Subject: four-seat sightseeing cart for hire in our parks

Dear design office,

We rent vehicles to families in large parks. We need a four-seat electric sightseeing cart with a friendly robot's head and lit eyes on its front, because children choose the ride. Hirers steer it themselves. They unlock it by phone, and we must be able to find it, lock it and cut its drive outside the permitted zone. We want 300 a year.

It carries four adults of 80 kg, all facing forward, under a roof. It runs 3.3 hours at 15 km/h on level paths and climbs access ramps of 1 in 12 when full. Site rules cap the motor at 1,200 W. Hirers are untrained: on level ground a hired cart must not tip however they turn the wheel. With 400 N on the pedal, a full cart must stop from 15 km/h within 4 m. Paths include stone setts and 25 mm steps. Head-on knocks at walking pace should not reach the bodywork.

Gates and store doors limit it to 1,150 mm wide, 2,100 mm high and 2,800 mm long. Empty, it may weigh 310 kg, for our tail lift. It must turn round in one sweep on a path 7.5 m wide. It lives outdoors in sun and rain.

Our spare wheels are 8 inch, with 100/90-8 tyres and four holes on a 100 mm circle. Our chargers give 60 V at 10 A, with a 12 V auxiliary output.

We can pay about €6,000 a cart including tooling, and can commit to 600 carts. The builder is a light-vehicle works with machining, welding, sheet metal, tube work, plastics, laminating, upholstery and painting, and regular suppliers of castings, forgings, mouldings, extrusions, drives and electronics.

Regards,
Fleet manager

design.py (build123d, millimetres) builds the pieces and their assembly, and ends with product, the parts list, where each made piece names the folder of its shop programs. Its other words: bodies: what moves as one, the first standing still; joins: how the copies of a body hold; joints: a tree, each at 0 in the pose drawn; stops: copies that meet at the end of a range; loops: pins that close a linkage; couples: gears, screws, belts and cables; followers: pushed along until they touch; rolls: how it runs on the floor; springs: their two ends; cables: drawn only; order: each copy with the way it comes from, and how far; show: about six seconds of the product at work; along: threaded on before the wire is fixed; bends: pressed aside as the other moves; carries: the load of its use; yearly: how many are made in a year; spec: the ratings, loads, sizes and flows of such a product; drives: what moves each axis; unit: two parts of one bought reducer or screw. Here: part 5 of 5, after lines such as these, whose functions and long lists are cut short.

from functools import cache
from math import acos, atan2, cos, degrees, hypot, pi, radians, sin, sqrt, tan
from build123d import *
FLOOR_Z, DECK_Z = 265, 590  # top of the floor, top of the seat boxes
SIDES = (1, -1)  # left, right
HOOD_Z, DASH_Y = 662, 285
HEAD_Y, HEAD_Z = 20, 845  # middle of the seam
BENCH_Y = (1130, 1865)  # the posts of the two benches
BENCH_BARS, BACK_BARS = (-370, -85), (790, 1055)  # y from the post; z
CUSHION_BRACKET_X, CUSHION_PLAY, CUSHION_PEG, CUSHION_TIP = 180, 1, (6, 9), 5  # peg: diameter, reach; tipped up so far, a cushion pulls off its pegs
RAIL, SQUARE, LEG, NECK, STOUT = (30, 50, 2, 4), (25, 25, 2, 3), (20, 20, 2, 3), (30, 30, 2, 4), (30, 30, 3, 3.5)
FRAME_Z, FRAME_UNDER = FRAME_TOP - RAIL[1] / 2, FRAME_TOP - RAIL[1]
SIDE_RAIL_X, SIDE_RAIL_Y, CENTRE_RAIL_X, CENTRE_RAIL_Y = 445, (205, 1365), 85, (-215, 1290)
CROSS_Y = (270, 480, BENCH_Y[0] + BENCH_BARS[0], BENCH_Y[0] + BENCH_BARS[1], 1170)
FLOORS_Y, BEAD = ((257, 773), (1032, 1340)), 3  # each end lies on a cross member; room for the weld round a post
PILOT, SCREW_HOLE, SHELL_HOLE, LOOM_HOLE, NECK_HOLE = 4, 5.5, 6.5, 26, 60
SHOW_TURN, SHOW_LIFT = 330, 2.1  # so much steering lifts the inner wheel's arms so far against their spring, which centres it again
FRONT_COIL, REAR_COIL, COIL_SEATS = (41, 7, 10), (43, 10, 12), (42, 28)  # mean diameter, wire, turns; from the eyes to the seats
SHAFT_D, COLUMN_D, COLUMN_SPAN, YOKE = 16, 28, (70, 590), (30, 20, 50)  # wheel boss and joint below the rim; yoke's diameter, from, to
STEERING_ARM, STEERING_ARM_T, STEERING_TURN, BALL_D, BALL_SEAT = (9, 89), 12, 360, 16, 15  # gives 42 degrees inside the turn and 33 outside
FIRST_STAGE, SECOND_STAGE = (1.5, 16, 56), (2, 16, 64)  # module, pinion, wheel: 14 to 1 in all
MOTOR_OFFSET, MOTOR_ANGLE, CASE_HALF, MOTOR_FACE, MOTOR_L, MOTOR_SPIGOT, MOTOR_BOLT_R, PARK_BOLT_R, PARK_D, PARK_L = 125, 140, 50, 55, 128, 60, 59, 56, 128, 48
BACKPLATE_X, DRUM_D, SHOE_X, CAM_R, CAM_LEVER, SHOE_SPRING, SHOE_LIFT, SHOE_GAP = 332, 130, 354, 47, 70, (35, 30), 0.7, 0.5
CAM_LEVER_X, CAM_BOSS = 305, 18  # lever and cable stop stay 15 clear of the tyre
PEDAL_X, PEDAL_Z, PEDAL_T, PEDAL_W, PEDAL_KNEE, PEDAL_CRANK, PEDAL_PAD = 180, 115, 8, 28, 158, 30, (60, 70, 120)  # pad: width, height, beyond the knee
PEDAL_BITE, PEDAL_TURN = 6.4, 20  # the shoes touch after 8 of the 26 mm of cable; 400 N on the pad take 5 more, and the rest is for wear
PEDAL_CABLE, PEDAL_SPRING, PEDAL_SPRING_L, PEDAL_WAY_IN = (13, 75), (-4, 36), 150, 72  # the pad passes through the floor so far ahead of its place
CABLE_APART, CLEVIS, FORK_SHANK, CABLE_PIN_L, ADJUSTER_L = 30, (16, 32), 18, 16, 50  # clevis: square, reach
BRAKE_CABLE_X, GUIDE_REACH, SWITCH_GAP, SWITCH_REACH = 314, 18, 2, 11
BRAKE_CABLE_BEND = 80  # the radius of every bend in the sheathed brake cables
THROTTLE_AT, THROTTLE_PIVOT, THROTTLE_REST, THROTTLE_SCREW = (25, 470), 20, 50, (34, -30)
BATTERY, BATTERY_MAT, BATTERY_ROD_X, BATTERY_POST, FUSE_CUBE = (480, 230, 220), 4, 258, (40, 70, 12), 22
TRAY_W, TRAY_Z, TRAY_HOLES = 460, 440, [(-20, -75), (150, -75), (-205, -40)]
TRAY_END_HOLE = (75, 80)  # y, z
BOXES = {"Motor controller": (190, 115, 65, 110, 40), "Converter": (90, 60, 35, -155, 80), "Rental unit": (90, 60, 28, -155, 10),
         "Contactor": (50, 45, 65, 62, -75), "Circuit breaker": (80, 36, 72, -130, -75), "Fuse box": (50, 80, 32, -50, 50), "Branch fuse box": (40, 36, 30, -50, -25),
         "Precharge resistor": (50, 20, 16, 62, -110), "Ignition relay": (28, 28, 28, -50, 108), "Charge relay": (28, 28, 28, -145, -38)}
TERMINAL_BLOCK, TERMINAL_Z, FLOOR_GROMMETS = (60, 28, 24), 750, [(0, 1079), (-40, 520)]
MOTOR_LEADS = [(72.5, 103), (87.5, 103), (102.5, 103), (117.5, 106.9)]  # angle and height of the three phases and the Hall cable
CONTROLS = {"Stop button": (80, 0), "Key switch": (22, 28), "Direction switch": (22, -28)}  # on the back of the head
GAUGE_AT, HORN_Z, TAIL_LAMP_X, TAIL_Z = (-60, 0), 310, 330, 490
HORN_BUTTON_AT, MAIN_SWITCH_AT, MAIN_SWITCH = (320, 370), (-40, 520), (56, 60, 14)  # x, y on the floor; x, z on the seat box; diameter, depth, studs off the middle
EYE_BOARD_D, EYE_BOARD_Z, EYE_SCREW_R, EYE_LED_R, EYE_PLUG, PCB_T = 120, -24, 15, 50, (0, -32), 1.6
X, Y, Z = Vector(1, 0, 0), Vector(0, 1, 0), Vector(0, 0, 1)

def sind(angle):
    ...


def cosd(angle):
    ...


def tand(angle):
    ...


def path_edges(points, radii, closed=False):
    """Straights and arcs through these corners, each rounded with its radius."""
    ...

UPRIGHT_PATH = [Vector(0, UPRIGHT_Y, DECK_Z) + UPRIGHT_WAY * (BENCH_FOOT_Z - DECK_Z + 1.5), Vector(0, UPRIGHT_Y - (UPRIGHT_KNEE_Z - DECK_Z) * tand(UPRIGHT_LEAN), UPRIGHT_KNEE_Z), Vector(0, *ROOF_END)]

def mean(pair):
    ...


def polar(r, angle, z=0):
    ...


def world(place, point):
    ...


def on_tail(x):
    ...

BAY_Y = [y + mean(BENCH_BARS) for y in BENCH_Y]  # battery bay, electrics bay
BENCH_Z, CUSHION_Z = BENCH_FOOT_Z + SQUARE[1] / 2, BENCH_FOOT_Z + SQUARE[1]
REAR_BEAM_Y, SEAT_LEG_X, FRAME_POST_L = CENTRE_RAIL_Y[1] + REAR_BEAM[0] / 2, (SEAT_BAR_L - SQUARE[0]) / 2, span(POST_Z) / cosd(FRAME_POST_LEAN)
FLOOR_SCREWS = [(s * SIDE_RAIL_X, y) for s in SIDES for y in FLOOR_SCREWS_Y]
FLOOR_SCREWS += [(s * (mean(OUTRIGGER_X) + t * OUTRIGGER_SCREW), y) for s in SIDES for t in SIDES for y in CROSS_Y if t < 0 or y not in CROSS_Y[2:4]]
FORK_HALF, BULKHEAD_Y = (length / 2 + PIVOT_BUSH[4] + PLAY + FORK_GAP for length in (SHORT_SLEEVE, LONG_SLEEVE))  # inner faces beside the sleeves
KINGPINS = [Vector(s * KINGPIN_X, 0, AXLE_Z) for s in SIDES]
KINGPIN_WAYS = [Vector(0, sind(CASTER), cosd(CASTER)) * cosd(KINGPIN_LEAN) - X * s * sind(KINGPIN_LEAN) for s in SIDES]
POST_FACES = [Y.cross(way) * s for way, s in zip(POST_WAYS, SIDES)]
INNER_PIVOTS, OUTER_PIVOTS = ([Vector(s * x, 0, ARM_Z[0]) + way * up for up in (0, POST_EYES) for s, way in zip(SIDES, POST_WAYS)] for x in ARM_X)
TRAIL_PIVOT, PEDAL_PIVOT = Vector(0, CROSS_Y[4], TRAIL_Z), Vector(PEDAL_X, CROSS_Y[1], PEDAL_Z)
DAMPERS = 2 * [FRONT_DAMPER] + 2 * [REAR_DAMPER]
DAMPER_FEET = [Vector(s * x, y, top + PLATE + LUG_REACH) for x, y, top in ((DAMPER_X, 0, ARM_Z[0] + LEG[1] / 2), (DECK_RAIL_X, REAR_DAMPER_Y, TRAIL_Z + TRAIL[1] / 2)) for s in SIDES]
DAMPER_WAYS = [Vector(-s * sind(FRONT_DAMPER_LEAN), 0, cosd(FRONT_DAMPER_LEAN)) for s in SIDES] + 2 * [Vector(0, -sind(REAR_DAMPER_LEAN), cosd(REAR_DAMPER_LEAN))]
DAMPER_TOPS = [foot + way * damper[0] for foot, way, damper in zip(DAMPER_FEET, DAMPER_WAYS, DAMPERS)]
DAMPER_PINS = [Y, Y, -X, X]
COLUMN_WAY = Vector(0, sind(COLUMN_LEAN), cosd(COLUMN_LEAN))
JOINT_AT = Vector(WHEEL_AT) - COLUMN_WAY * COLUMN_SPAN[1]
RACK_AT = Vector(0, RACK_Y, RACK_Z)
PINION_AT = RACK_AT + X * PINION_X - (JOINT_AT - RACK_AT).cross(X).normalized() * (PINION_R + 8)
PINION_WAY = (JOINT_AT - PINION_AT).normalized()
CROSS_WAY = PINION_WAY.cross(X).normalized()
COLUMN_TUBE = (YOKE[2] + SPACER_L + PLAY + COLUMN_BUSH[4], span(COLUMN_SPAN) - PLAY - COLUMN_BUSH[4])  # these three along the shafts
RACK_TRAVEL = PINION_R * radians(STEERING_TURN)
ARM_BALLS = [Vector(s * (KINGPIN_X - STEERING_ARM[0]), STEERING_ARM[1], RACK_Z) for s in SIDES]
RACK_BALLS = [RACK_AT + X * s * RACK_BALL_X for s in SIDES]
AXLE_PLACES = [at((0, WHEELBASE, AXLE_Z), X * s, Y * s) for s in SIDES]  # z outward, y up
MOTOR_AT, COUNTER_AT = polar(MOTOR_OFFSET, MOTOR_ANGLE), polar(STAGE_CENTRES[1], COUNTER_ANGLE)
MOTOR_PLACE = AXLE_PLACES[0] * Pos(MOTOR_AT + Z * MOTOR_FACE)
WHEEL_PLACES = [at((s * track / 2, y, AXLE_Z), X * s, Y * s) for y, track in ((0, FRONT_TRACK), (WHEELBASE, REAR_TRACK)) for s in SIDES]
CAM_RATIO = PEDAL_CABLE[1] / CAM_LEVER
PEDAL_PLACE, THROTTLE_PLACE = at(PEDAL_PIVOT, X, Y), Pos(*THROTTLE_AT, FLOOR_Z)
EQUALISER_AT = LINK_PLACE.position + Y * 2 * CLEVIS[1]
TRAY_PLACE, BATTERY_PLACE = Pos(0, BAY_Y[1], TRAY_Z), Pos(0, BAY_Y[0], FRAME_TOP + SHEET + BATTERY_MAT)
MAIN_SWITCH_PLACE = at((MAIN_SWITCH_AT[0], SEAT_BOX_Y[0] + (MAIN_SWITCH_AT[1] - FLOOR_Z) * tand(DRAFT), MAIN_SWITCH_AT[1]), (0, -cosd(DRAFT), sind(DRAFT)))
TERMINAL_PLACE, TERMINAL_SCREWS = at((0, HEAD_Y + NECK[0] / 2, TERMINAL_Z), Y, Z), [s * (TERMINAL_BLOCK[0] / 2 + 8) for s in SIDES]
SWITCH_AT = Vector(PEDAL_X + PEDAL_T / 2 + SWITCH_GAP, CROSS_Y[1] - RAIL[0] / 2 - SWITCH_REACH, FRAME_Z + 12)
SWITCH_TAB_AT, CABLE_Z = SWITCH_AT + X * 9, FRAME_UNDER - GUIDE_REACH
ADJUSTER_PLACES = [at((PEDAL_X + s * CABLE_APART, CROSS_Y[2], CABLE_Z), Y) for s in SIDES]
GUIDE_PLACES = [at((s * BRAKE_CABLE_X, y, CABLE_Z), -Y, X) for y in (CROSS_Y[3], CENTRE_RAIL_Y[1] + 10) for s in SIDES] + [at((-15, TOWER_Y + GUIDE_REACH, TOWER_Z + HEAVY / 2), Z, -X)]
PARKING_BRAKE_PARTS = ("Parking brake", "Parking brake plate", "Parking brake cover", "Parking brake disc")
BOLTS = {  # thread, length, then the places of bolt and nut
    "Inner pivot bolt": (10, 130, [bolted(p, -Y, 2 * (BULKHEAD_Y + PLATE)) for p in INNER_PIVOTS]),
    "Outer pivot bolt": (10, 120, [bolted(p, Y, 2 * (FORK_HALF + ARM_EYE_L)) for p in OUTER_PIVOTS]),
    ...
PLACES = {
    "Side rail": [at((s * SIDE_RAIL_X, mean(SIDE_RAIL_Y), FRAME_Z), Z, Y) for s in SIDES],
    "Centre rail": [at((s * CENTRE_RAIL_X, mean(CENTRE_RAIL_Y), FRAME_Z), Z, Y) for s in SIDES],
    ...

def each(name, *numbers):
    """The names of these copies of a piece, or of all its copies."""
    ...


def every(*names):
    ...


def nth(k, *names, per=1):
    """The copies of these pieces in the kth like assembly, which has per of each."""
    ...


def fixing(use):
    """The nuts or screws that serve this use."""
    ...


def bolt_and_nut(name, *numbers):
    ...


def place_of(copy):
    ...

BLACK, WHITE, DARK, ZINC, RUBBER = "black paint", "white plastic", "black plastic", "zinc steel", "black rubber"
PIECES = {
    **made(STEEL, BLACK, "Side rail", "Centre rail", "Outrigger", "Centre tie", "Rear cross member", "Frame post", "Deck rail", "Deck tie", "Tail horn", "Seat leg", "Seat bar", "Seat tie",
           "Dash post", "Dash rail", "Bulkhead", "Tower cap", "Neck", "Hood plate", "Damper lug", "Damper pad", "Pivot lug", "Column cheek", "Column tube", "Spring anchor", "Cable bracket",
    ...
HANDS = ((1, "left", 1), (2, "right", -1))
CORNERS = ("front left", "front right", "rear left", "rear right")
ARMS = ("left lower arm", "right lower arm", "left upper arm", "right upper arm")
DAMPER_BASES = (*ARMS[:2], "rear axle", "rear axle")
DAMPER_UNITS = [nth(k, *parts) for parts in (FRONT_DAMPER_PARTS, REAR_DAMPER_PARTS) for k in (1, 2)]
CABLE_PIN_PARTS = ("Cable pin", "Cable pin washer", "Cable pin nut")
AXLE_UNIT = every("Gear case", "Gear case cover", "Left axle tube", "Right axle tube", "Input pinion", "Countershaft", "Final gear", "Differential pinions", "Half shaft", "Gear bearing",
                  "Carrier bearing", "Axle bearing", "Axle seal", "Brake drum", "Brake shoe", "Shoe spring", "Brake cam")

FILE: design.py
# The knobs of the switches move, the brake's link and cable eyes swivel on their pins, and the inner rings of the drive's bearings turn; each is listed with what carries it
BODIES = {
    "frame": ["Side rail-1"],
    "rear axle": [*every("Trailing arm", "Trailing arm tie", "Trailing arm eye", "Arm bush", "Arm plug", "Axle crush tube", "Gear case", "Gear case cover", "Left axle tube", "Right axle tube", "Gear bearing",
                         "Carrier bearing", "Axle bearing", "Axle seal", "Shoe spring", "Motor housing", "Motor stator", "Motor bearing", "Hall encoder", "Motor screw", *PARKING_BRAKE_PARTS[:3], "Parking brake screw"),
                  *each("Damper pad", 3, 4), *each("Damper lug", 5, 6, 7, 8), *bolt_and_nut("Damper bolt", 3, 4), *bolt_and_nut("Axle bolt", 1, 2, 3, 4)],
    "rotor": every("Motor rotor", "Input pinion", "Parking brake disc"),
    "countershaft": every("Countershaft"),
    "differential": every("Final gear", "Differential pinions"),
    "column": [*every("Column shaft", "Column spacer", "Steering wheel"), "Joint yoke-1", *each("Spring pin", 1, 2)],
    "cross": ["Joint cross-1"],
    "pinion": [*every("Steering pinion", "Lower shaft", "Shaft yoke"), *nth(2, "Joint yoke", "Joint cross"), *each("Spring pin", 3, 4)],  # the lower joint runs straight, and only takes up the frame's errors
    "rack": every("Rack"),
    "brake pedal": [*every("Brake lever", "Pedal plate", "Pedal rubber", "Link clevis", "Link stud"), *nth(1, *CABLE_PIN_PARTS, per=2), "Short sleeve-5", *each("Pivot bush", 17, 18)],
    "equaliser": [*every("Equaliser", "Cable eye"), *nth(2, *CABLE_PIN_PARTS, per=2)],
    "accelerator": every("Accelerator pedal"),
}
JOINTS, LOOPS, SPRINGS, STOPS, FOLLOWERS = [], [], [], [], []


def joint(name, on, moves, point, axis, kind="hinge", **more):
    JOINTS.append({"name": name, "type": kind, "on": on, "moves": moves, "at": point, "axis": axis, **more})


def swing(k, pivot, axis, stroke):
    """The angle at which an arm has changed the length of its damper by stroke."""
    foot, top = (p - pivot - axis * (p - pivot).dot(axis) for p in (DAMPER_FEET[k - 1], DAMPER_TOPS[k - 1]))
    return round(foot.get_angle(top) - degrees(acos((foot.length ** 2 + top.length ** 2 - (DAMPERS[k - 1][0] + stroke) ** 2) / (2 * foot.length * top.length))), 2)


def suspension(name, moves, k, pivot, axis):
    (_, bump, rebound), (body, piston, rubber, _) = DAMPERS[k - 1], DAMPER_UNITS[k - 1]
    ends = [swing(k, pivot, axis, stroke) for stroke in (rebound, bump)]
    joint(name, "frame", moves, pivot, axis, range=ends)
    STOPS.extend({"joint": name, "at": end, "between": [part, body]} for end, part in zip(ends, (piston, rubber)))


# Of the hinges without a range, only wheels and drive shafts turn all round; the others follow the steering and the suspensions through their loops
joint("steering", "frame", "pinion", PINION_AT, PINION_WAY, range=[-STEERING_TURN, STEERING_TURN], holds_by="hand")  # the driver holds it in a bend; let go, it centres itself
joint("steering wheel", "frame", "column", JOINT_AT + COLUMN_WAY * mean(COLUMN_TUBE), COLUMN_WAY)
joint("universal joint", "column", "cross", JOINT_AT, X)
joint("rack", "frame", "rack", RACK_AT, X, "slide", range=[-RACK_TRAVEL, RACK_TRAVEL])
joint("brake pedal", "frame", "brake pedal", PEDAL_PIVOT, X, range=[0, PEDAL_BITE])
joint("equaliser", "brake pedal", "equaliser", EQUALISER_AT, Z, range=[-15, 15], holds_by="load")  # it swings until both cables pull alike
# The accelerator keeps no setting: a spring inside the unit returns it to its stop
joint("accelerator", "frame", "accelerator", world(THROTTLE_PLACE, Z * THROTTLE_PIVOT), X, range=[0, PEDAL_TURN], holds_by=["Accelerator base-1", "Accelerator pedal-1"])
# The rubber bushes also let the swing arm roll by about a degree
suspension("rear suspension", "rear axle", 3, TRAIL_PIVOT, X)
for shaft, centre in (("rotor", MOTOR_AT), ("countershaft", COUNTER_AT), ("differential", Vector())):
    joint(shaft, "rear axle", shaft, world(AXLE_PLACES[0], centre), X)
LOOPS.append({"between": ["cross", "pinion"], "at": JOINT_AT + CROSS_WAY * (YOKE[0] / 2 - 2), "axis": CROSS_WAY})
STOPS += [{"joint": "steering", "at": s * STEERING_TURN, "between": ["Rack-1", "Rack housing-1"]} for s in SIDES]
# The range ends where new shoes meet the drums; stretch of the cables and wear let the pedal go on to 20 degrees
STOPS += [{"joint": "brake pedal", "at": angle, "between": pair} for angle, pair in ((0, ["Brake lever-1", "Outrigger-3"]), (PEDAL_BITE, ["Brake shoe-1", "Brake drum-1"]))]
STOPS += [{"joint": "accelerator", "at": angle, "between": ["Accelerator pedal-1", "Accelerator base-1"]} for angle in (0, PEDAL_TURN)]
# The pedal spring is stretched to hook it in; in the order it only comes in sideways
SPRINGS.append({"copy": "Pedal spring-1", "from": ["brake pedal", world(PEDAL_PLACE, PEDAL_SPRING)], "to": ["frame", place_of("Spring anchor-1").position]})

for k, arm in enumerate(ARMS, 1):
    BODIES[arm] = [*nth(k, "Long sleeve", "Short pivot tube"), *nth(k, "Wishbone leg", "Wishbone eye", "Pivot bush", per=2), *bolt_and_nut("Outer pivot bolt", k)]
for k, hand, s in HANDS:
    lower, upper, post, knuckle, axle = ARMS[k - 1], ARMS[k + 1], f"{hand} kingpin post", f"{hand} knuckle", AXLE_PLACES[k - 1]
    BODIES[lower] += [*nth(k, "Damper pad"), *nth(k, "Damper lug", per=2), *bolt_and_nut("Damper bolt", k)]
    BODIES[post] = [*nth(k, "Kingpin post", "Post plug", "Kingpin tube"), *nth(k, "Kingpin ear", per=2), *each("Short sleeve", k, k + 2), *nth(k + 4, "Pivot bush", per=2), *nth(k + 6, "Pivot bush", per=2), *bolt_and_nut("Kingpin", k)]
    BODIES[knuckle] = [*nth(k, "Knuckle", "Spindle", "Steering arm", "Bearing spacer", "Spindle washer", "Spindle nut"), *nth(k, "Kingpin bush", "Hub bearing inner", per=2), *bolt_and_nut("Ball stud", k)]
    BODIES[f"front {hand} wheel"] = [*nth(k, "Hub", "Rim", "Tyre", "Hub cap"), *nth(k, "Hub bearing outer", per=2), *nth(k, "Wheel stud", "Wheel nut", per=4)]
    BODIES[f"rear {hand} wheel"] = [*nth(k, "Half shaft", "Brake drum"), *nth(k + 2, "Rim", "Tyre", "Hub cap"), *nth(k + 2, "Wheel nut", per=4)]
    BODIES[f"{hand} tie rod"], BODIES[f"{hand} brake cam"] = nth(k, "Tie rod"), nth(k, "Brake cam")
    suspension(f"front {hand} suspension", lower, k, INNER_PIVOTS[k - 1], -Y * s)
    joint(upper, "frame", upper, INNER_PIVOTS[k + 1], Y)
    joint(post, lower, post, OUTER_PIVOTS[k - 1], Y)
    joint(f"{hand} kingpin", post, knuckle, KINGPINS[k - 1], KINGPIN_WAYS[k - 1])
    joint(f"{hand} tie rod", "rack", f"{hand} tie rod", RACK_BALLS[k - 1], (ARM_BALLS[k - 1] - RACK_BALLS[k - 1]).normalized(), "ball", range=[-20, 20])
    joint(f"front {hand} wheel", knuckle, f"front {hand} wheel", WHEEL_PLACES[k - 1].position, X)
    joint(f"rear {hand} wheel", "rear axle", f"rear {hand} wheel", WHEEL_PLACES[k + 1].position, X)
    joint(f"{hand} brake cam", "rear axle", f"{hand} brake cam", place_of(f"Brake cam-{k}").position, X, range=[0, PEDAL_BITE * CAM_RATIO])
    LOOPS += [{"between": [upper, post], "at": OUTER_PIVOTS[k + 1], "axis": Y}, {"between": [f"{hand} tie rod", knuckle], "at": ARM_BALLS[k - 1], "axis": Z, "type": "ball"}]
    shoes = [f"{hand} {name} shoe" for name in ("rear", "front")[::s]]
    for shoe, copy, spring, t in zip(shoes, nth(k, "Brake shoe", per=2), nth(k, "Shoe spring", per=2), SIDES):
        BODIES[shoe] = [copy]
        joint(shoe, "rear axle", shoe, world(axle, (0, -CAM_R, SHOE_X)), -X * s * t, range=[0, SHOE_LIFT])
        FOLLOWERS.append({"joint": shoe, "between": [copy, f"Brake cam-{k}"], "toward": -1})
        SPRINGS.append({"copy": spring, **{end: [body, world(axle, (u * SHOE_SPRING[0], t * SHOE_SPRING[1], SHOE_X))] for end, body, u in zip(("from", "to"), shoes, SIDES)}})
for corner, base, foot, top, way, pin, sizes, parts in zip(CORNERS, DAMPER_BASES, DAMPER_FEET, DAMPER_TOPS, DAMPER_WAYS, DAMPER_PINS, DAMPERS, DAMPER_UNITS):
    body, piston = f"{corner} damper", f"{corner} damper rod"
    BODIES[body], BODIES[piston] = parts[::3], parts[1:3]
    joint(body, base, body, foot, pin)
    joint(piston, body, piston, (foot + top) / 2, way, "slide", range=sizes[1:])
    LOOPS.append({"between": [piston, "frame"], "at": top, "axis": pin})
    SPRINGS.append({"copy": parts[3], "from": [body, foot + way * COIL_SEATS[0]], "to": [piston, top - way * COIL_SEATS[1]]})


def join(kind, these, those):
    """Joins each of these copies to each of those."""
    return [[a, b, kind] for a in these for b in those]


def weld(these, those):  # MIG fillet welds
    return join("weld", these, those)


CRUSH_HOSTS = {f"{name} crush tube": [host for host in every(*hosts) for _ in SIDES] for name, hosts in (
    ("Bench", ("Bench bar",)), ("Seat", ("Seat bar",)), ("Rail", ("Centre rail", "Tail horn", "Neck")), ("Deck", ("Deck rail", "Deck rail")), ("Axle", ("Trailing arm",)))}
POSTS, ROOF_RAILS = every("Left post", "Right post", "Backrest post"), every("Left roof rail", "Right roof rail")
JOINS = [
    *weld(each("Centre rail"), every("Centre tie", "Rear cross member", "Bulkhead", "Battery tray")),
    *weld(["Rear cross member-1"], every("Side rail", "Frame post")),
    *weld(each("Deck rail"), each("Deck tie")), *weld(["Deck tie-3"], each("Tail post")), *weld(["Electrics tray-1"], each("Deck tie", 1, 2) + each("Tray end")),
    *weld(each("Seat bar"), each("Seat tie")), *weld(["Dash rail-1"], every("Dash post", "Column cheek")), *weld(["Column tube-1"], each("Column cheek")),
    *weld(["Tower cap-1"], [*every("Bulkhead", "Neck"), *each("Damper lug", 9, 10, 11, 12)]), *weld(["Neck-1"], ["Hood plate-1"]),
    *weld(["Outrigger-3"], every("Pedal lug", "Switch tab")), *weld(["Outrigger-5"], every("Spring anchor", "Cable bracket")),
    *weld(["Brake lever-1"], ["Short sleeve-5", "Pedal plate-1"]), *weld(ROOF_RAILS, every("Front bow", "Middle bow", "Rear roof bar")),
    *weld(each("Rear upright"), every("Rear roof bar", "Window bar")), *weld(each("Trailing arm"), ["Trailing arm tie-1"]),
    *[[guide, host, "weld"] for guide, host in zip(each("Cable guide"), [*each("Outrigger", 7, 8), *every("Rear cross member", "Rear cross member", "Tower cap")])],
    *join("glue", ["Pedal rubber-1"], ["Pedal plate-1"]), *join("glue", ["Rear window-1"], ["Rear wall-1"]), *join("glue", ["Battery mat-1"], ["Battery tray-1"]),
    # The ear pods cup the bosses of both halves of the head and hold the face on; the seam's bead of non-setting sealant is not drawn
    *join("glue", ["Visor-1"], every("Head front", "Eye ring")), *join("glue", each("Ear block"), ["Head back-1"]), *join("press", each("Column bush"), ["Column tube-1"]),
    *[[tube, host, "weld"] for name, hosts in CRUSH_HOSTS.items() for tube, host in zip(each(name), hosts)],
    *[[grommet, sheet, "snap"] for grommet, sheet in zip(every("Grommet", "Floor grommet"), every(*3 * ["Electrics tray"], "Tray end", "Cable guide", "Rear floor", "Front floor"))],
    *[[pin, hub, "press"] for pin, hub in zip(each("Spring pin"), ("Joint yoke-1", "Steering wheel-1", "Joint yoke-2", "Shaft yoke-1"))],
    *[[pin, shaft, "press"] for pin, shaft in zip(each("Spring pin"), every("Column shaft", "Column shaft", "Steering pinion", "Lower shaft"))],
    ["Socket cap-1", "Charging socket-1", "press"], *join("press", ["Parking brake cover-1"], every("Parking brake", "Parking brake plate")),
    # Loom bushes and plugs grip by oversize ribs, and hub caps by clips; all are drawn smooth
    *[[bush, tube, "press"] for bush, tube in zip(each("Loom bush"), every("Centre tie", *2 * ["Rear cross member"]))],
    *[[plug, tube, "press"] for plug, tube in zip(every("Rail plug", "Round plug", "Arm plug"), every("Side rail", "Centre rail", "Side rail", *2 * ["Tail horn"], "Backrest post", "Trailing arm"))],
    *[[plug, tube, "press"] for plug, tube in zip(every("Neck plug", "Post plug", "Deck rail plug"), every("Neck", "Kingpin post", *2 * ["Deck rail"]))], *join("press", each("Battery bar plug"), ["Battery bar-1"]),
    *[[plug, tube, "press"] for k, tube in enumerate(every("Seat bar", "Dash rail"), 1) for plug in nth(k, "Square plug", per=2)],
    *[[cap, rim, "press"] for cap, rim in zip(each("Hub cap"), each("Rim"))],
]
for k, sleeve in enumerate(every("Long sleeve", "Short sleeve"), 1):
    JOINS += join("press", nth(k, "Pivot bush", per=2), [sleeve])
for k in range(1, 9):
    JOINS += weld(nth(k, "Wishbone leg"), [f"Wishbone eye-{k}", f"Long sleeve-{(k + 1) // 2}"])
for k, post in enumerate(POSTS, 1):
    bars = nth((k + 1) // 2, "Bench bar", per=4)
    JOINS += weld([post], [f"Armrest-{k}", *bars[1:]]) + weld([f"Armrest-{k}"], bars[:1]) + weld(nth(k, "Bumper hoop"), nth(k, "Bumper upright", "Bumper stay"))
for k in (1, 2):
    JOINS += [
        *weld(nth(k, "Side rail", "Centre rail"), each("Outrigger")[k - 1::2]), *weld(nth(k, "Deck rail"), [f"Frame post-{k}", f"Damper pad-{k + 4}"]),
        *weld(nth(k, "Tail horn"), nth(k, "Tail post")), *weld(nth(k, "Seat bar"), nth(k, "Seat leg", per=2)), *weld(nth(k, "Dash post"), nth(k, "Outrigger")),
        *weld(nth(k, "Seat leg"), nth(k + 4, "Outrigger")), *weld(nth(k + 2, "Seat leg"), nth(k + 6, "Outrigger")), *weld(nth(k + 8, "Outrigger"), nth(k, "Pivot lug", per=2)),
        *weld(nth(k, "Damper pad"), nth(k, "Damper lug", "Wishbone leg", per=2)), *weld(nth(k + 2, "Damper pad"), nth(k + 2, "Damper lug", per=2)),
        *weld(nth(k + 4, "Damper pad"), nth(k + 6, "Damper lug", per=2)), *weld(nth(k, "Trailing arm"), [f"Damper pad-{k + 2}", f"Trailing arm eye-{k}"]),
        *weld(nth(k, "Kingpin post"), [*nth(k, "Kingpin ear", per=2), *each("Short sleeve", k, k + 2)]), *weld(nth(k, "Knuckle"), nth(k, "Spindle", "Steering arm")),
        *weld([POSTS[k - 1]], [ROOF_RAILS[k - 1]]), *weld(nth(k, "Rear upright"), nth(k, "Upright foot")),
        [*nth(k, "Bumper hoop", per=2), "weld"], *weld(nth(k, "Bumper guard"), nth(k, "Bumper hoop", "Bumper stay", per=2)),
        *join("press", nth(k, "Kingpin bush", per=2), nth(k, "Knuckle")), *join("press", nth(k, "Hub bearing outer", per=2), nth(k, "Hub")),
        *join("press", nth(k, "Wheel stud", per=4), nth(k, "Hub")), *join("press", nth(k, "Arm bush", per=2), nth(k, "Trailing arm eye")),
        # A cushion lifts out by hand: its rear brackets hook on the pegs, and its front ones drop behind the front bar
        *weld(nth(4 * k - 2, "Bench bar"), nth(k, "Cushion peg", per=2)), *join("rests", nth(k, "Cushion board"), nth(2 * k - 1, "Bench bar", per=2)),
        *join("press", nth(k, "Tee nut", per=4), nth(k, "Backrest board")), *join("glue", nth(k, "Eye centre"), nth(k, "Eye ring")),  # tee nuts hold by their prongs
        # Each cover's hem is also turned under and stapled to the board
        *[glued for pad in ("Cushion", "Backrest") for glued in join("glue", nth(k, f"{pad} foam"), nth(k, f"{pad} board", f"{pad} cover"))],
    ]


def put(copies, way=Z, travel=60):
    return {"put": copies, "from": way, "travel": travel}


def lead(copies, *moves):
    """A step of several straight moves, from the copies' place outward."""
    return {"put": copies, "path": list(moves)}


def tip(copies, pivot, angle, *moves):
    """A step in which the copies leave their place by tipping about x, and then by straight moves."""
    return {**lead(copies, *moves), "turn": {"at": pivot, "axis": X, "angle": angle}}


def axially(copies, travel=22):
    """Steps that put screws, nuts, bushes and plugs in along their own axes."""
    return [put([copy], Plane(place_of(copy)).z_dir, travel) for copy in copies]


def bolt_up(name, *numbers, nuts_from=()):
    """Steps that put in bolts, then their nuts; nuts_from is the further way of a nut that comes round a corner."""
    both = bolt_and_nut(name, *(numbers or range(1, len(PLACES[name]) + 1)))
    nuts = [lead(step["put"], step["from"] * step["travel"], *nuts_from) for step in axially(both[1::2], 20)]
    return axially(both[::2], BOLTS[name][1] + 1) + nuts


def screw_down(shell):
    return axially(fixing(f"{shell} washers") + fixing(shell))


def group(name, *steps):
    return {"group": name, "steps": list(steps)}


ORDER = [
    # Cables are laid before the body shells go on, and plugged in as their parts are fitted.
    # Each weldment is welded in a jig, then reamed and powder-coated before its bushes and plugs go in; those two steps are not listed
    put(each("Centre rail")), put(every("Centre tie", "Outrigger", "Rear cross member")), put(each("Side rail")), put(every("Pivot lug", "Pedal lug"), -Z),
    put([*every("Spring anchor", "Cable bracket"), *each("Cable guide", 1, 2, 3, 4)], -Z), put(every("Switch tab", "Battery tray")), put(["Bulkhead-1"], -Y, 280), put(["Bulkhead-2"], -Y, 170),
    group("tower top", put(["Tower cap-1"]), put(each("Damper lug", 9, 10, 11, 12), -Z), put(["Neck-1", "Cable guide-5"]), put(["Hood plate-1"])), put(["@tower top"]),
    put(every("Seat leg", "Dash post", "Frame post")), put(every("Seat bar", "Dash rail", "Deck rail")), put(every("Seat tie", "Deck tie")),
    put(each("Damper pad", 5, 6), -Z), put(each("Damper lug", 13, 14, 15, 16), -Z), put(each("Tail post"), -Z), put(every("Tail horn", "Electrics tray"), -Z), put(each("Tray end"), -Z),
    put(each("Column cheek"), -Y), put(["Column tube-1"], COLUMN_WAY), *axially(every("Rail crush tube", "Deck crush tube", "Seat crush tube"), 55),
    *axially(every("Rail plug", "Deck rail plug", "Square plug", "Neck plug", "Loom bush", "Column bush", "Horn")), *axially(fixing("Horn") + each("Grommet")),
]
for fitting, nuts in (("Brake switch-1", each("Switch nut")), *[(f"Cable adjuster-{k}", nth(k, "Adjuster nut", per=2)) for k in (1, 2)]):
    way = Plane(place_of(fitting)).z_dir
    ORDER += [group(f"{fitting} with nut", put([fitting]), put(nuts[:1], -way)), put([f"@{fitting} with nut"], way, 32), put(nuts[1:], -way, 25)]
# Rear axle and its suspension
ORDER += [group("swing arm", put(["Trailing arm tie-1"]), put(each("Trailing arm")), put(each("Axle crush tube")), put(each("Trailing arm eye"), -Y), put(each("Damper pad", 3, 4)),
                put(each("Damper lug", 5, 6, 7, 8)), *axially(every("Arm bush", "Arm plug")), put(each("Short pivot tube", 5, 6), X)),
          put(["@swing arm"], -Z), *bolt_up("Arm pivot bolt", 1, 2)]
for k in (3, 4):
    top_bolt, top_nut = bolt_up("Damper bolt", k + 4)
    ORDER += [put(DAMPER_UNITS[k - 1], Y, 30), *bolt_up("Damper bolt", k), lead(top_bolt["put"], top_bolt["from"] * 80, Z * 200), top_nut]
ORDER += [group("drive", put(AXLE_UNIT), put(every("Motor housing", "Motor stator", "Motor rotor", "Motor bearing", "Hall encoder"), X), *axially(each("Motor screw"), MOTOR_L + 20),
                put(every(*PARKING_BRAKE_PARTS), X), *axially(each("Parking brake screw"), PARK_L + 14)),
          lead(["@drive"], Y * 130, -Z * 400), *bolt_up("Axle bolt", 1, 2, nuts_from=(-X * 50, -Z * 150)), *bolt_up("Axle bolt", 3, 4, nuts_from=(X * 50, -Z * 150))]
# Front suspension
for k, hand, s in HANDS:
    for n in (k, k + 2):
        seat = [put(nth(k, "Damper pad")), put(nth(k, "Damper lug", per=2))] if n == k else []
        ORDER += [group(ARMS[n - 1], put(nth(n, "Long sleeve")), put(nth(n, "Wishbone leg", per=2), X * s), put(nth(n, "Wishbone eye", per=2), X * s), *seat,
                        *axially(nth(n, "Pivot bush", per=2)), put(nth(n, "Long pivot tube"), Y, 110)),
                  put([f"@{ARMS[n - 1]}"], X * s), *bolt_up("Inner pivot bolt", n)]
    ORDER += [
        put(DAMPER_UNITS[k - 1], X * s), *bolt_up("Damper bolt", k, k + 4),
        group(f"{hand} kingpin post", put(nth(k, "Kingpin post")), put(each("Short sleeve", k, k + 2), Y), put(nth(k, "Kingpin ear", per=2), POST_FACES[k - 1]),
              *axially(nth(k + 4, "Pivot bush", per=2) + nth(k + 6, "Pivot bush", per=2) + nth(k, "Post plug")), put(each("Short pivot tube", k, k + 2), Y)),
        put([f"@{hand} kingpin post"], X * s), *bolt_up("Outer pivot bolt", k, k + 2),
        group(f"{hand} knuckle", put(nth(k, "Knuckle")), put(nth(k, "Spindle"), X * s), put(nth(k, "Steering arm"), Y), *axially(nth(k, "Kingpin bush", per=2)), *axially(nth(k, "Kingpin tube"), 80)),
        put([f"@{hand} knuckle"], POST_FACES[k - 1]), *bolt_up("Kingpin", k),
        group(f"{hand} hub", put(nth(k, "Hub")), *axially(nth(k, "Wheel stud", per=4)), put(nth(2 * k - 1, "Hub bearing inner", "Hub bearing outer"), -X * s), put(nth(k, "Bearing spacer"), X * s),
              put(nth(2 * k, "Hub bearing inner", "Hub bearing outer"), X * s)),
        put([f"@{hand} hub"], X * s, 85), put(nth(k, "Spindle washer"), X * s), put(nth(k, "Spindle nut"), X * s)]
ORDER += [
    # Steering gear, brake pedal and floor
    lead(every("Rack housing", "Rack", "Steering pinion", "Rack bellows", "Tie rod", "Ball stud"), -Z * 27, Y * 60, -Z * 300), *bolt_up("Rack bolt", 1, 2),
    lead(["Rack bolt-3"], Y * 90, -Z * 210), *axially(fixing("Rack bolt")[2:] + fixing("Ball stud")),
    put(nth(2, "Joint yoke", "Joint cross", "Shaft yoke"), PINION_WAY, 25), put(["Lower shaft-1"], PINION_WAY, 26), put(nth(1, "Joint yoke", "Joint cross", "Shaft yoke"), PINION_WAY, 25),
    put(["Column spacer-1"], X), put(["Column shaft-1"], COLUMN_WAY, 500), *axially(each("Spring pin", 1, 3, 4), 32),
    tip(["Front floor-1"], (0, FLOORS_Y[0][1], FLOOR_Z + 10), -30, -Y * 25, X * 1000), tip(["Rear floor-1"], (0, FLOORS_Y[1][0], FLOOR_Z + 10), 35, Y * 25, X * 1000),
    put(every("Floor grommet", "Horn button")), *axially(["Panel nut-7"]),
    *[lead([screw], Z * 22, Y * (-45 if y == CROSS_Y[2] else 45), X * 4 * x) for screw, (x, y) in zip(fixing("Floor"), FLOOR_SCREWS)],
    group("brake pedal", put(["Brake lever-1"]), put(["Short sleeve-5"], X), *axially(["Pedal plate-1", *each("Pivot bush", 17, 18)]), put(["Short pivot tube-7"], X)),
    lead(["@brake pedal"], -Y * PEDAL_WAY_IN, Vector(0, sind(PEDAL_CRANK), -cosd(PEDAL_CRANK)) * 174, -Z * 300), *bolt_up("Arm pivot bolt", 3), put(["Pedal spring-1"], X, 12), *axially(["Pedal rubber-1"]),
    group("brake link", put(["Link clevis-1"]), put(["Link stud-1"], Y), put(["Link clevis-2"], Y), put(["Equaliser-1"], Y), put(each("Cable eye"), Y),
          *axially([copy for k in (2, 3, 4) for copy in nth(k, *CABLE_PIN_PARTS)], 30)),
    lead(["@brake link"], Y * 28, X * 400), *axially(nth(1, *CABLE_PIN_PARTS), 60),
    put(each("Sill"), -Z), *axially(fixing("Sill")),
    # Wheels
    *[put(nth(k, "Rim", "Tyre"), X * s) for k, s in zip((1, 2, 3, 4), 2 * SIDES)], *axially(each("Wheel nut")), *axially(each("Hub cap")),
    # Battery and electrics
    put(["Battery mat-1"]), put(["Battery-1"], Z, 330), group("battery clamp", put(["Battery bar-1"]), *axially(each("Battery bar plug"))), put(["@battery clamp"], Z, 110),
    put(each("Battery rod"), Z, 280), *axially(fixing("Battery bar") + fixing("Battery tray")),
    put(every(*BOXES)), *axially(fixing("Boxes")), *axially(every("Terminal fuse", "Terminal bolt")),
    # Body
    group("seat box", put(["Seat box-1"]), put(["Main switch-1"], -Plane(MAIN_SWITCH_PLACE).z_dir), *axially(["Panel nut-8", "Main switch knob-1"], 30)), put(["@seat box"], Z, 330),
    group("tail", put(["Rear body-1"]), *axially(every("Tail lamp", "Charging socket")), *axially([*each("Panel nut", 4, 5, 6), "Socket cap-1"])), put(["@tail"], Z, 330), put(each("Deck washer")),
    put(["Nose-1"], Z, 630), *axially(fixing("Hood plate")), *screw_down("Nose"), put(["Dash panel-1"], COLUMN_WAY, 420), *screw_down("Dash"),
    put(every("Accelerator base", "Accelerator pedal")), *bolt_up("Accelerator bolt"),
    # Head
    put(every("Head bracket", "Terminal block"), Y), *bolt_up("Neck bolt"), *axially(fixing("Terminal block")),
    group("nape", put(["Head back-1"]), *axially(every("Ear block", *CONTROLS, "Gauge")), *axially([*each("Panel nut", 1, 2, 3), "Gauge nut-1"])),
    lead(["@nape"], Y * 165, Z * 500), *axially(fixing("Head washers")), *bolt_up("Head bolt"),
    group("face", put(["Head front-1"]), put(["Visor-1"], Y),
          *[put(nth(k, name), -Plane(place_of(f"Eye ring-{k}")).z_dir) for k in (1, 2) for name in ("Eye ring", "Eye centre", "Eye board")], *axially(each("Eye screw"))),
    put(["@face"], -Y, 100), *axially(each("Ear pod"), 45), *axially(each("Ear screw")),
    # Bench frames, roof frame and canopy
    group("rear bench", put(["Backrest post-1"]), put(["Armrest-3"], -Y), put(nth(2, "Bench bar", per=4), -X), *axially(nth(2, "Bench crush tube", per=8) + nth(2, "Cushion peg", per=2), 30),
          put(["Backrest post-2"], -X), put(["Armrest-4"], -Y), put(each("Round plug"))),
    put(["@rear bench"]), *bolt_up("Rear bench bolt", 1, 3, nuts_from=(Y * 300, -Z * 400)), *bolt_up("Rear bench bolt", 2, 4),
]


def upholstery(k):
    return [group(f"backrest {k}", put(nth(k, "Backrest board")), put(nth(k, "Tee nut", per=4), -Y), put(nth(k, "Backrest foam"), -Y), put(nth(k, "Backrest cover"), -Y)),
            group(f"cushion {k}", put(nth(k, "Cushion board")), put(nth(k, "Cushion foam")), put(nth(k, "Cushion cover")), put(nth(k, "Cushion bracket", per=4), -Z), put(nth(k, "Cushion screw", per=8), -Z)),
            tip([f"@cushion {k}"], (0, BENCH_Y[k - 1] + BENCH_BARS[1] + SQUARE[0] / 2, CUSHION_Z), -CUSHION_TIP, Vector(0, -1, tand(CUSHION_TIP)) * CUSHION_PEG[1], Z * 520, X * 1000),
            lead([f"@backrest {k}"], -Y * 170, Z * 240, X * 1000), put(nth(k, "Backrest washer", per=4), Y), put(nth(k, "Backrest bolt", per=4), Y)]


ORDER += [
    *upholstery(2),
    group("roof frame", put(["Left post-1"]), put(["Armrest-1"], -Y), put(nth(1, "Bench bar", per=4), -X), *axially(nth(1, "Bench crush tube", per=8) + nth(1, "Cushion peg", per=2), 30),
          put(["Right post-1"], -X), put(["Armrest-2"], -Y),
          group("roof", put(["Rear roof bar-1"]), put(["Left roof rail-1"], X), put(["Middle bow-1"], -X), put(["Right roof rail-1"], -X), put(["Front bow-1"], -Y)), put(["@roof"]),
          group("wall frame", put(["Rear upright-1"]), put(each("Window bar"), -X), put(["Rear upright-2"], -X), put(each("Upright foot"), -Z)), put(["@wall frame"], (UPRIGHT_PATH[1] - UPRIGHT_PATH[2]).normalized())),
    put(["@roof frame"]), *bolt_up("Front bench bolt", 1, 3, nuts_from=(Y * 60, Z * 200)), *bolt_up("Front bench bolt", 2, 4, nuts_from=(-Y * 60, Z * 200)), *bolt_up("Foot bolt"),
    *upholstery(1), put(["Steering wheel-1"], COLUMN_WAY), *axially(["Spring pin-2"], 32),
    put(["Rear wall-1"], Y), *screw_down("Rear wall"), put(["Rear window-1"], Y), *axially(["Canopy-1"]), *screw_down("Canopy"),
]
# Bumpers
for k, s in zip((1, 2), SIDES):
    ORDER += [group(f"bumper {k}", put(nth(2 * k - 1, "Bumper hoop")), put(nth(k, "Bumper upright", per=2), -X * s, 170), put(nth(2 * k, "Bumper hoop"), -X * s, 170),
                    put(nth(k, "Bumper guard"), -Z), put(nth(k, "Bumper stay", per=2), Y * s)),
              put([f"@bumper {k}"], -Y * s, 220)]
ORDER += bolt_up("Bumper bolt")


def cable(d, corners, finish=RUBBER, moving=(), bend=None):
    """A cable round these corners on the frame, then round those on moving bodies, given as (body, corner)."""
    way = [(body, Vector(p)) for body, p in [*[("frame", p) for p in corners], *moving]]
    edges = path_edges([p for _, p in way], [0, *[bend or 3.5 * d] * (len(way) - 2), 0])
    marks = [(edge @ 0, edge % 0) for edge in edges] + [(edges[-1] @ 1, edges[-1] % 1)]
    return {"d": d, "finish": finish, "through": [[min(way, key=lambda c: (c[1] - p).length)[0], p, heading] for p, heading in marks]}


def on_tray(*points):
    return [world(TRAY_PLACE, p) for p in points]


def loom(lane, height, *start):
    """From a box on the tray over this height, down through the first grommet and into the cross members' bushes."""
    (u, v), (x, y) = lane, TRAY_HOLES[0]
    drop, turn = TRAY_Z - 40 + v, REAR_BEAM_Y + 70 - v
    return [*on_tray(*start, (x + u, y - v, height)), (x + u, BAY_Y[1] + y - v, drop), (x + u, turn, drop), (u, turn, FRAME_Z + v)]


def in_lane(lane, y):
    return lane[0], y, FRAME_Z + lane[1]

def battery_cable(side, height, start, finish, *ends):
    lane, y = (side * 3.6, 6.2), FLOOR_GROMMETS[0][1]
    return cable(7, [*loom(lane, height, start), in_lane(lane, y), (lane[0], y, FLOOR_Z + 30), (max(ends[0].X, lane[0]), y - 20, ends[0].Z), *ends], finish)


def to_main_switch(side):
    """Over the battery to one of the main switch's studs."""
    _, depth, stud = MAIN_SWITCH
    return [world(MAIN_SWITCH_PLACE, (side * stud, up, -depth - back)) for up, back in ((16, 65), (0, 32), (0, 10))]


def axle_cable(d, lane, height, finish, *ends):
    """From the controller down through the second grommet, in a slack bow to the motor."""
    x, y = TRAY_HOLES[1][0] + lane[0], TRAY_HOLES[1][1] + lane[1]
    return cable(d, on_tray((x + 2 * lane[0], CONTROLLER_FRONT, height), (x, y, height), (x, y, -45 - 2 * lane[1])), finish, [("rear axle", world(MOTOR_PLACE, p)) for p in ends])


def head_lead(name, up, behind):
    end = world(place_of(f"{name}-1"), -Z * 40)
    start = world(TERMINAL_PLACE, (up, 0, TERMINAL_BLOCK[2]))
    return cable(4, [start, start + Y * 15, (end.X, end.Y - behind, start.Z), end - Y * behind, end])


def eye_lead(k, side):
    start, board = world(TERMINAL_PLACE, (15, side * TERMINAL_BLOCK[1] / 2, 12)), place_of(f"Eye board-{k}")
    return cable(4, [start, start + X * side * 60, world(board, (*EYE_PLUG, -45)), world(board, EYE_PLUG)])


def tail_lead(k, side):
    lamp = place_of(f"Tail lamp-{k}")
    (y, z), x = TRAY_END_HOLE, BOXES["Fuse box"][3] + side * 10
    return cable(4, [*on_tray((x, y, BOXES["Fuse box"][2]), (x, y, z), (side * 250, y, z), (side * 250, 230, z)), world(lamp, -Z * 60), world(lamp, -Z * 20)])


def brake_cable(k, hand, side):
    """The sheath slides in its guides, and its bow under the battery feeds the axle's travel. The bare wire at both ends is drawn as thick as the sheath."""
    eye, adjuster = world(place_of(f"Cable eye-{k}"), X * (CLEVIS[1] + FORK_SHANK)), ADJUSTER_PLACES[k - 1].position
    end, beam = world(AXLE_PLACES[k - 1], (0, CAM_R + CAM_LEVER, CAM_LEVER_X)), (side * CAM_LEVER_X, SIDE_RAIL_Y[1] + 10, CABLE_Z)
    under = [adjuster - Y * 40, adjuster + Y * (40 + BRAKE_CABLE_BEND), *[(side * BRAKE_CABLE_X, y, CABLE_Z) for y in (CROSS_Y[3] - 10 - BRAKE_CABLE_BEND, REAR_BEAM_Y)], beam]
    bowden = cable(6, under, moving=[("rear axle", end - Y * 95), (f"{hand} brake cam", end)], bend=BRAKE_CABLE_BEND)
    bowden["through"].insert(0, ["equaliser", eye, Y])
    return bowden


# Wiring. Cables of 4 and 5 mm and the charging lead have two cores or more; the 9 mm loom has twelve. Lugs, plugs and cable ties are not drawn
# 60 V rail: battery (45 Ah, 60 A at peak) - 80 A fuse on its plus post - main switch - 63 A breaker - contactor - controller, and back to the battery, in 10 mm2. The frame carries no current.
#   The main switch, by the driver's knee, is pushed to cut everything. The 100 ohm resistor across the contactor keeps the controller's capacitors charged (0.7 A at first).
#   Controller: three phases (80 A at peak) in 6 mm2 and the Hall cable to the motor; 60 V 0.5 A to the parking brake, which holds without power;
#   5 V and signal to the accelerator; 12 V and signal to the brake switch; that 12 V and the enable, slow-down, coil, direction, speed and brake lamp signals by way of the 12 V fuse box.
#   Branch fuse box: plus from the breaker's load side, minus from the controller; 5 A for the converter (2.5 A), 15 A for the charge relay and the charging socket (10 A).
#   The socket is dead until the charger's own 12 V output, on two auxiliary pins and cores, pulls in the charge relay; so a pack that has shut itself off can be charged too.
# 12 V rail: converter (10 A) - fuse box. With the key out only the rental unit (0.2 A) draws from it, which the battery bears for five weeks.
#   The key closes the ignition relay, which feeds the tail lamps (0.25 A each), the horn through its foot button (1.5 A), and the loom to the head's
#   terminal block, with the gauge (0.1 A), both eye boards (0.14 A each) and the direction switch.
#   The contactor's coil (0.5 A) lies in series with key switch, stop button, rental relay and the charge relay's NC contact; the controller closes it once its capacitors are charged.
#   The same chain feeds the controller's enable input through the stop button's second contact, so each of the four cuts the drive and sets the parking brake even if the contactor sticks.
#   At the zone's edge the rental unit first gives the slow-down signal; it opens its relay when the speed signal shows that the cart stands, or after 6 s.
RED, BLUE, YELLOW, GREEN = "red plastic", "blue plastic", "yellow plastic", "green plastic"
CONTROLLER_FRONT = BOXES["Motor controller"][4] - BOXES["Motor controller"][1] / 2
MAIN_LANE, HORN_LANE, THROTTLE_LANE, SWITCH_LANE = (0, -6.2), (-8, -1.5), (-3.5, 0.3), (8, -1.5)
NECK_BACK, SENSOR_AT = HEAD_Y + (NECK[0] + NECK_HOLE) / 4, world(THROTTLE_PLACE, (-37, 0, THROTTLE_PIVOT))
FUSE_STUD = world(place_of("Terminal fuse-1"), (0, -FUSE_CUBE / 2, FUSE_CUBE / 2))
CABLES = [
    cable(7, [FUSE_STUD, FUSE_STUD - Y * 14, FUSE_STUD + Vector(0, -42, 20), *to_main_switch(-1)], RED),
    battery_cable(-1, 77, (-105, -75, 77), RED, *to_main_switch(1)),
    battery_cable(1, 55, (30, CONTROLLER_FRONT, 50), RUBBER, world(place_of("Terminal bolt-1"), (0, 9, -BATTERY_POST[2] / 2))),
    cable(7, on_tray((-150, -75, 82), (-150, -75, 112), (49.5, -75, 112), (49.5, -75, 75)), RED),  # breaker to contactor
    cable(7, on_tray((79.5, -75, 70), (110, -75, 70), (110, CONTROLLER_FRONT, 45)), RED),  # contactor to controller
    *[cable(3, on_tray((x, -110, 16), (x, -110, 70), (x, -80, 70)), RED) for x in (49.5, 74.5)],  # precharge resistor to both studs of the contactor
    *[axle_cable(d, lane, height, finish, polar(out, a, z), polar(38, a, z)) for (a, z), (d, lane, height, out, finish) in zip(MOTOR_LEADS, (
        (6, (0, 7), 25, 100, YELLOW), (6, (6.5, 2), 32, 110, GREEN), (6, (-6.5, 2), 32, 122, BLUE), (5, (-4, -6), 42, 145, RUBBER)))],
    axle_cable(5, (4, -6), 42, RUBBER, polar(130, 90, MOTOR_L + PARK_L / 2), polar(64, 90, MOTOR_L + PARK_L / 2)),  # parking brake
    cable(6, on_tray((-100, -57, 22), (-100, -34, 22), (-70, -34, 22)), RED), cable(6, on_tray((-30, -12, 24), (15, -12, 24))),  # the branch fuse box's plus and minus
    cable(5, on_tray((-62, -20, 30), (-62, -20, 58), (-130, 65, 58), (-130, 65, 35))),  # branch fuse box to converter
    cable(4, on_tray((-50, -7, 15), (-50, 10, 15))),  # the charge relay's interlock
    cable(5, on_tray((-50, 108, 28), (-50, 108, 55), (-50, 60, 55), (-50, 60, 32))),  # ignition relay to fuse box
    cable(5, on_tray((-110, 75, 20), (-75, 75, 20))), cable(5, on_tray((-110, 28, 18), (-75, 28, 18))),  # converter and rental unit to fuse box
    cable(5, on_tray((-25, 70, 20), (15, 70, 20))),  # fuse box to controller
    cable(4, on_tray((-25, 20, 10), (-2, 20, 10), (-2, -32, 10), (55, -32, 10), (55, -52.5, 10))),  # contactor coil
    cable(6, on_tray((-62, -36, 30), (-62, -36, 55), (-138, -38, 55), (-138, -38, 28))),  # branch fuse box to charge relay
    cable(6, [*on_tray((-152, -38, 28), (-152, -38, 55), (*TRAY_HOLES[2], 55), (*TRAY_HOLES[2], -28), (TRAY_HOLES[2][0], 170, -28)), world(on_tail(0), -Z * 150), world(on_tail(0), -Z * 20)]),  # charging socket
    cable(9, [*loom(MAIN_LANE, 70, (-50, 28, 32), (-50, 28, 70)), in_lane(MAIN_LANE, 190), *[world(GUIDE_PLACES[-1], Z * z) for z in (-110, 30)], (0, NECK_BACK, HOOD_Z - 80),
              (0, NECK_BACK, HOOD_Z + 20), world(TERMINAL_PLACE, (-TERMINAL_BLOCK[0] / 2, 0, 16))]),
    cable(4, [*loom(HORN_LANE, 52, (-66, 28, 32), (-66, 28, 52)), in_lane(HORN_LANE, 215), (0, 125, 385), (0, -BULKHEAD_Y - 29, 385), (0, -BULKHEAD_Y - 29, HORN_Z + 36)]),
    cable(4, [(*HORN_BUTTON_AT, FLOOR_Z - 25), (*HORN_BUTTON_AT, FRAME_UNDER - 10), (40, 345, FRAME_UNDER - 10), *[in_lane(SWITCH_LANE, y) for y in (320, 215)],
              (8, 125, 385), (8, -BULKHEAD_Y - 29, 385), (8, -BULKHEAD_Y - 29, HORN_Z + 35)]),  # horn button, in series with the horn
    cable(4, [*loom(THROTTLE_LANE, 35, (22, CONTROLLER_FRONT, 35)), in_lane(THROTTLE_LANE, 700), (*FLOOR_GROMMETS[1], FRAME_Z), (*FLOOR_GROMMETS[1], SENSOR_AT.Z),
              (FLOOR_GROMMETS[1][0], SENSOR_AT.Y, SENSOR_AT.Z), SENSOR_AT]),
    cable(4, [*loom(SWITCH_LANE, 22, (30, CONTROLLER_FRONT, 22)), in_lane(SWITCH_LANE, 440), (30, 375, FRAME_UNDER - 10), (250, 375, FRAME_UNDER - 10), SWITCH_AT + X * 65, SWITCH_AT + X * 33]),
    head_lead("Gauge", 5, 25), head_lead("Stop button", -20, 22), head_lead("Key switch", 20, 42), head_lead("Direction switch", -8, 22),
    *[run for k, hand, s in HANDS for run in (eye_lead(k, s), tail_lead(k, s), brake_cable(k, hand, s))],
]

product = {
    "name": "Robot-faced four-seat electric sightseeing cart",
    "yearly": 300,
    "pieces": PIECES,
    "bodies": BODIES,
    "joins": JOINS,
    "joints": JOINTS,
    "stops": STOPS,
    "loops": LOOPS,
    "couples": [
        {"follows": "rack", "drive": "steering", "ratio": -RACK_TRAVEL / STEERING_TURN, "between": ["Rack-1", "Steering pinion-1"], "unit": True},
        # The differential lets the wheels differ in a bend; these two ratios are those of running straight
        {"follows": "differential", "drive": "rear left wheel", "ratio": 1, "between": ["Differential pinions-1", "Half shaft-1"], "unit": True},
        {"follows": "rear right wheel", "drive": "differential", "ratio": 1, "between": ["Half shaft-2", "Differential pinions-1"], "unit": True},
        {"follows": "countershaft", "drive": "differential", "ratio": -SECOND_STAGE[2] / SECOND_STAGE[1], "between": ["Countershaft-1", "Final gear-1"], "unit": True},
        {"follows": "rotor", "drive": "countershaft", "ratio": -FIRST_STAGE[2] / FIRST_STAGE[1], "between": ["Input pinion-1", "Countershaft-1"], "unit": True},
        *[{"follows": f"{hand} brake cam", "drive": "brake pedal", "ratio": CAM_RATIO, "cable": True} for _, hand, _ in HANDS],
    ],
    "followers": FOLLOWERS,
    "springs": SPRINGS,
    "bends": [[f"Rack bellows-{k}", other] for k in (1, 2) for other in ("Rack-1", f"Tie rod-{k}")],
    "rolls": {"along": -Y, "wheels": [[f"{corner} wheel", f"Tyre-{k}"] for k, corner in enumerate(CORNERS, 1)], "driven_by": "rear left wheel"},
    # One motor drives the differential with 3.8 N m x 14 x 0.94, to 15 km/h. Both rear wheels share that torque; it is listed at the left one
    "drives": [{"joint": "rear left wheel", "by": ["Motor stator-1", "Motor rotor-1"], "rated": 50, "peak": 150, "speed": 1250, "brake": True}],
    "cables": CABLES,
    "order": ORDER,
    "show": [{"light": True, "move": {"accelerator": 15}, "seconds": 0.5}, {"move": {"rear left wheel": 360}, "seconds": 2}, {"move": {"accelerator": 0, "brake pedal": PEDAL_BITE}, "seconds": 0.5},
             *[{"move": {"steering": s * on * SHOW_TURN, f"front {hand} suspension": on * SHOW_LIFT}, "seconds": 0.8} for _, hand, s in HANDS for on in (1, 0)],
             {"move": {"brake pedal": 0}, "seconds": 0.3}],
    "carries": [{"on": [f"Cushion cover-{k}"], "newtons": 1570} for k in (1, 2)],  # two people of 80 kg on each bench
    "spec": {"grams": 275000, "volts": 60, "watts": 1200, "run_hours": 3.3, "use": "vehicle, outdoor", "mates": [["Hub-1", "PCD 100"]],
             "loads": [{"joint": "brake pedal", "newtons": 400}, {"joint": "steering", "newton_metres": 15}]},
}
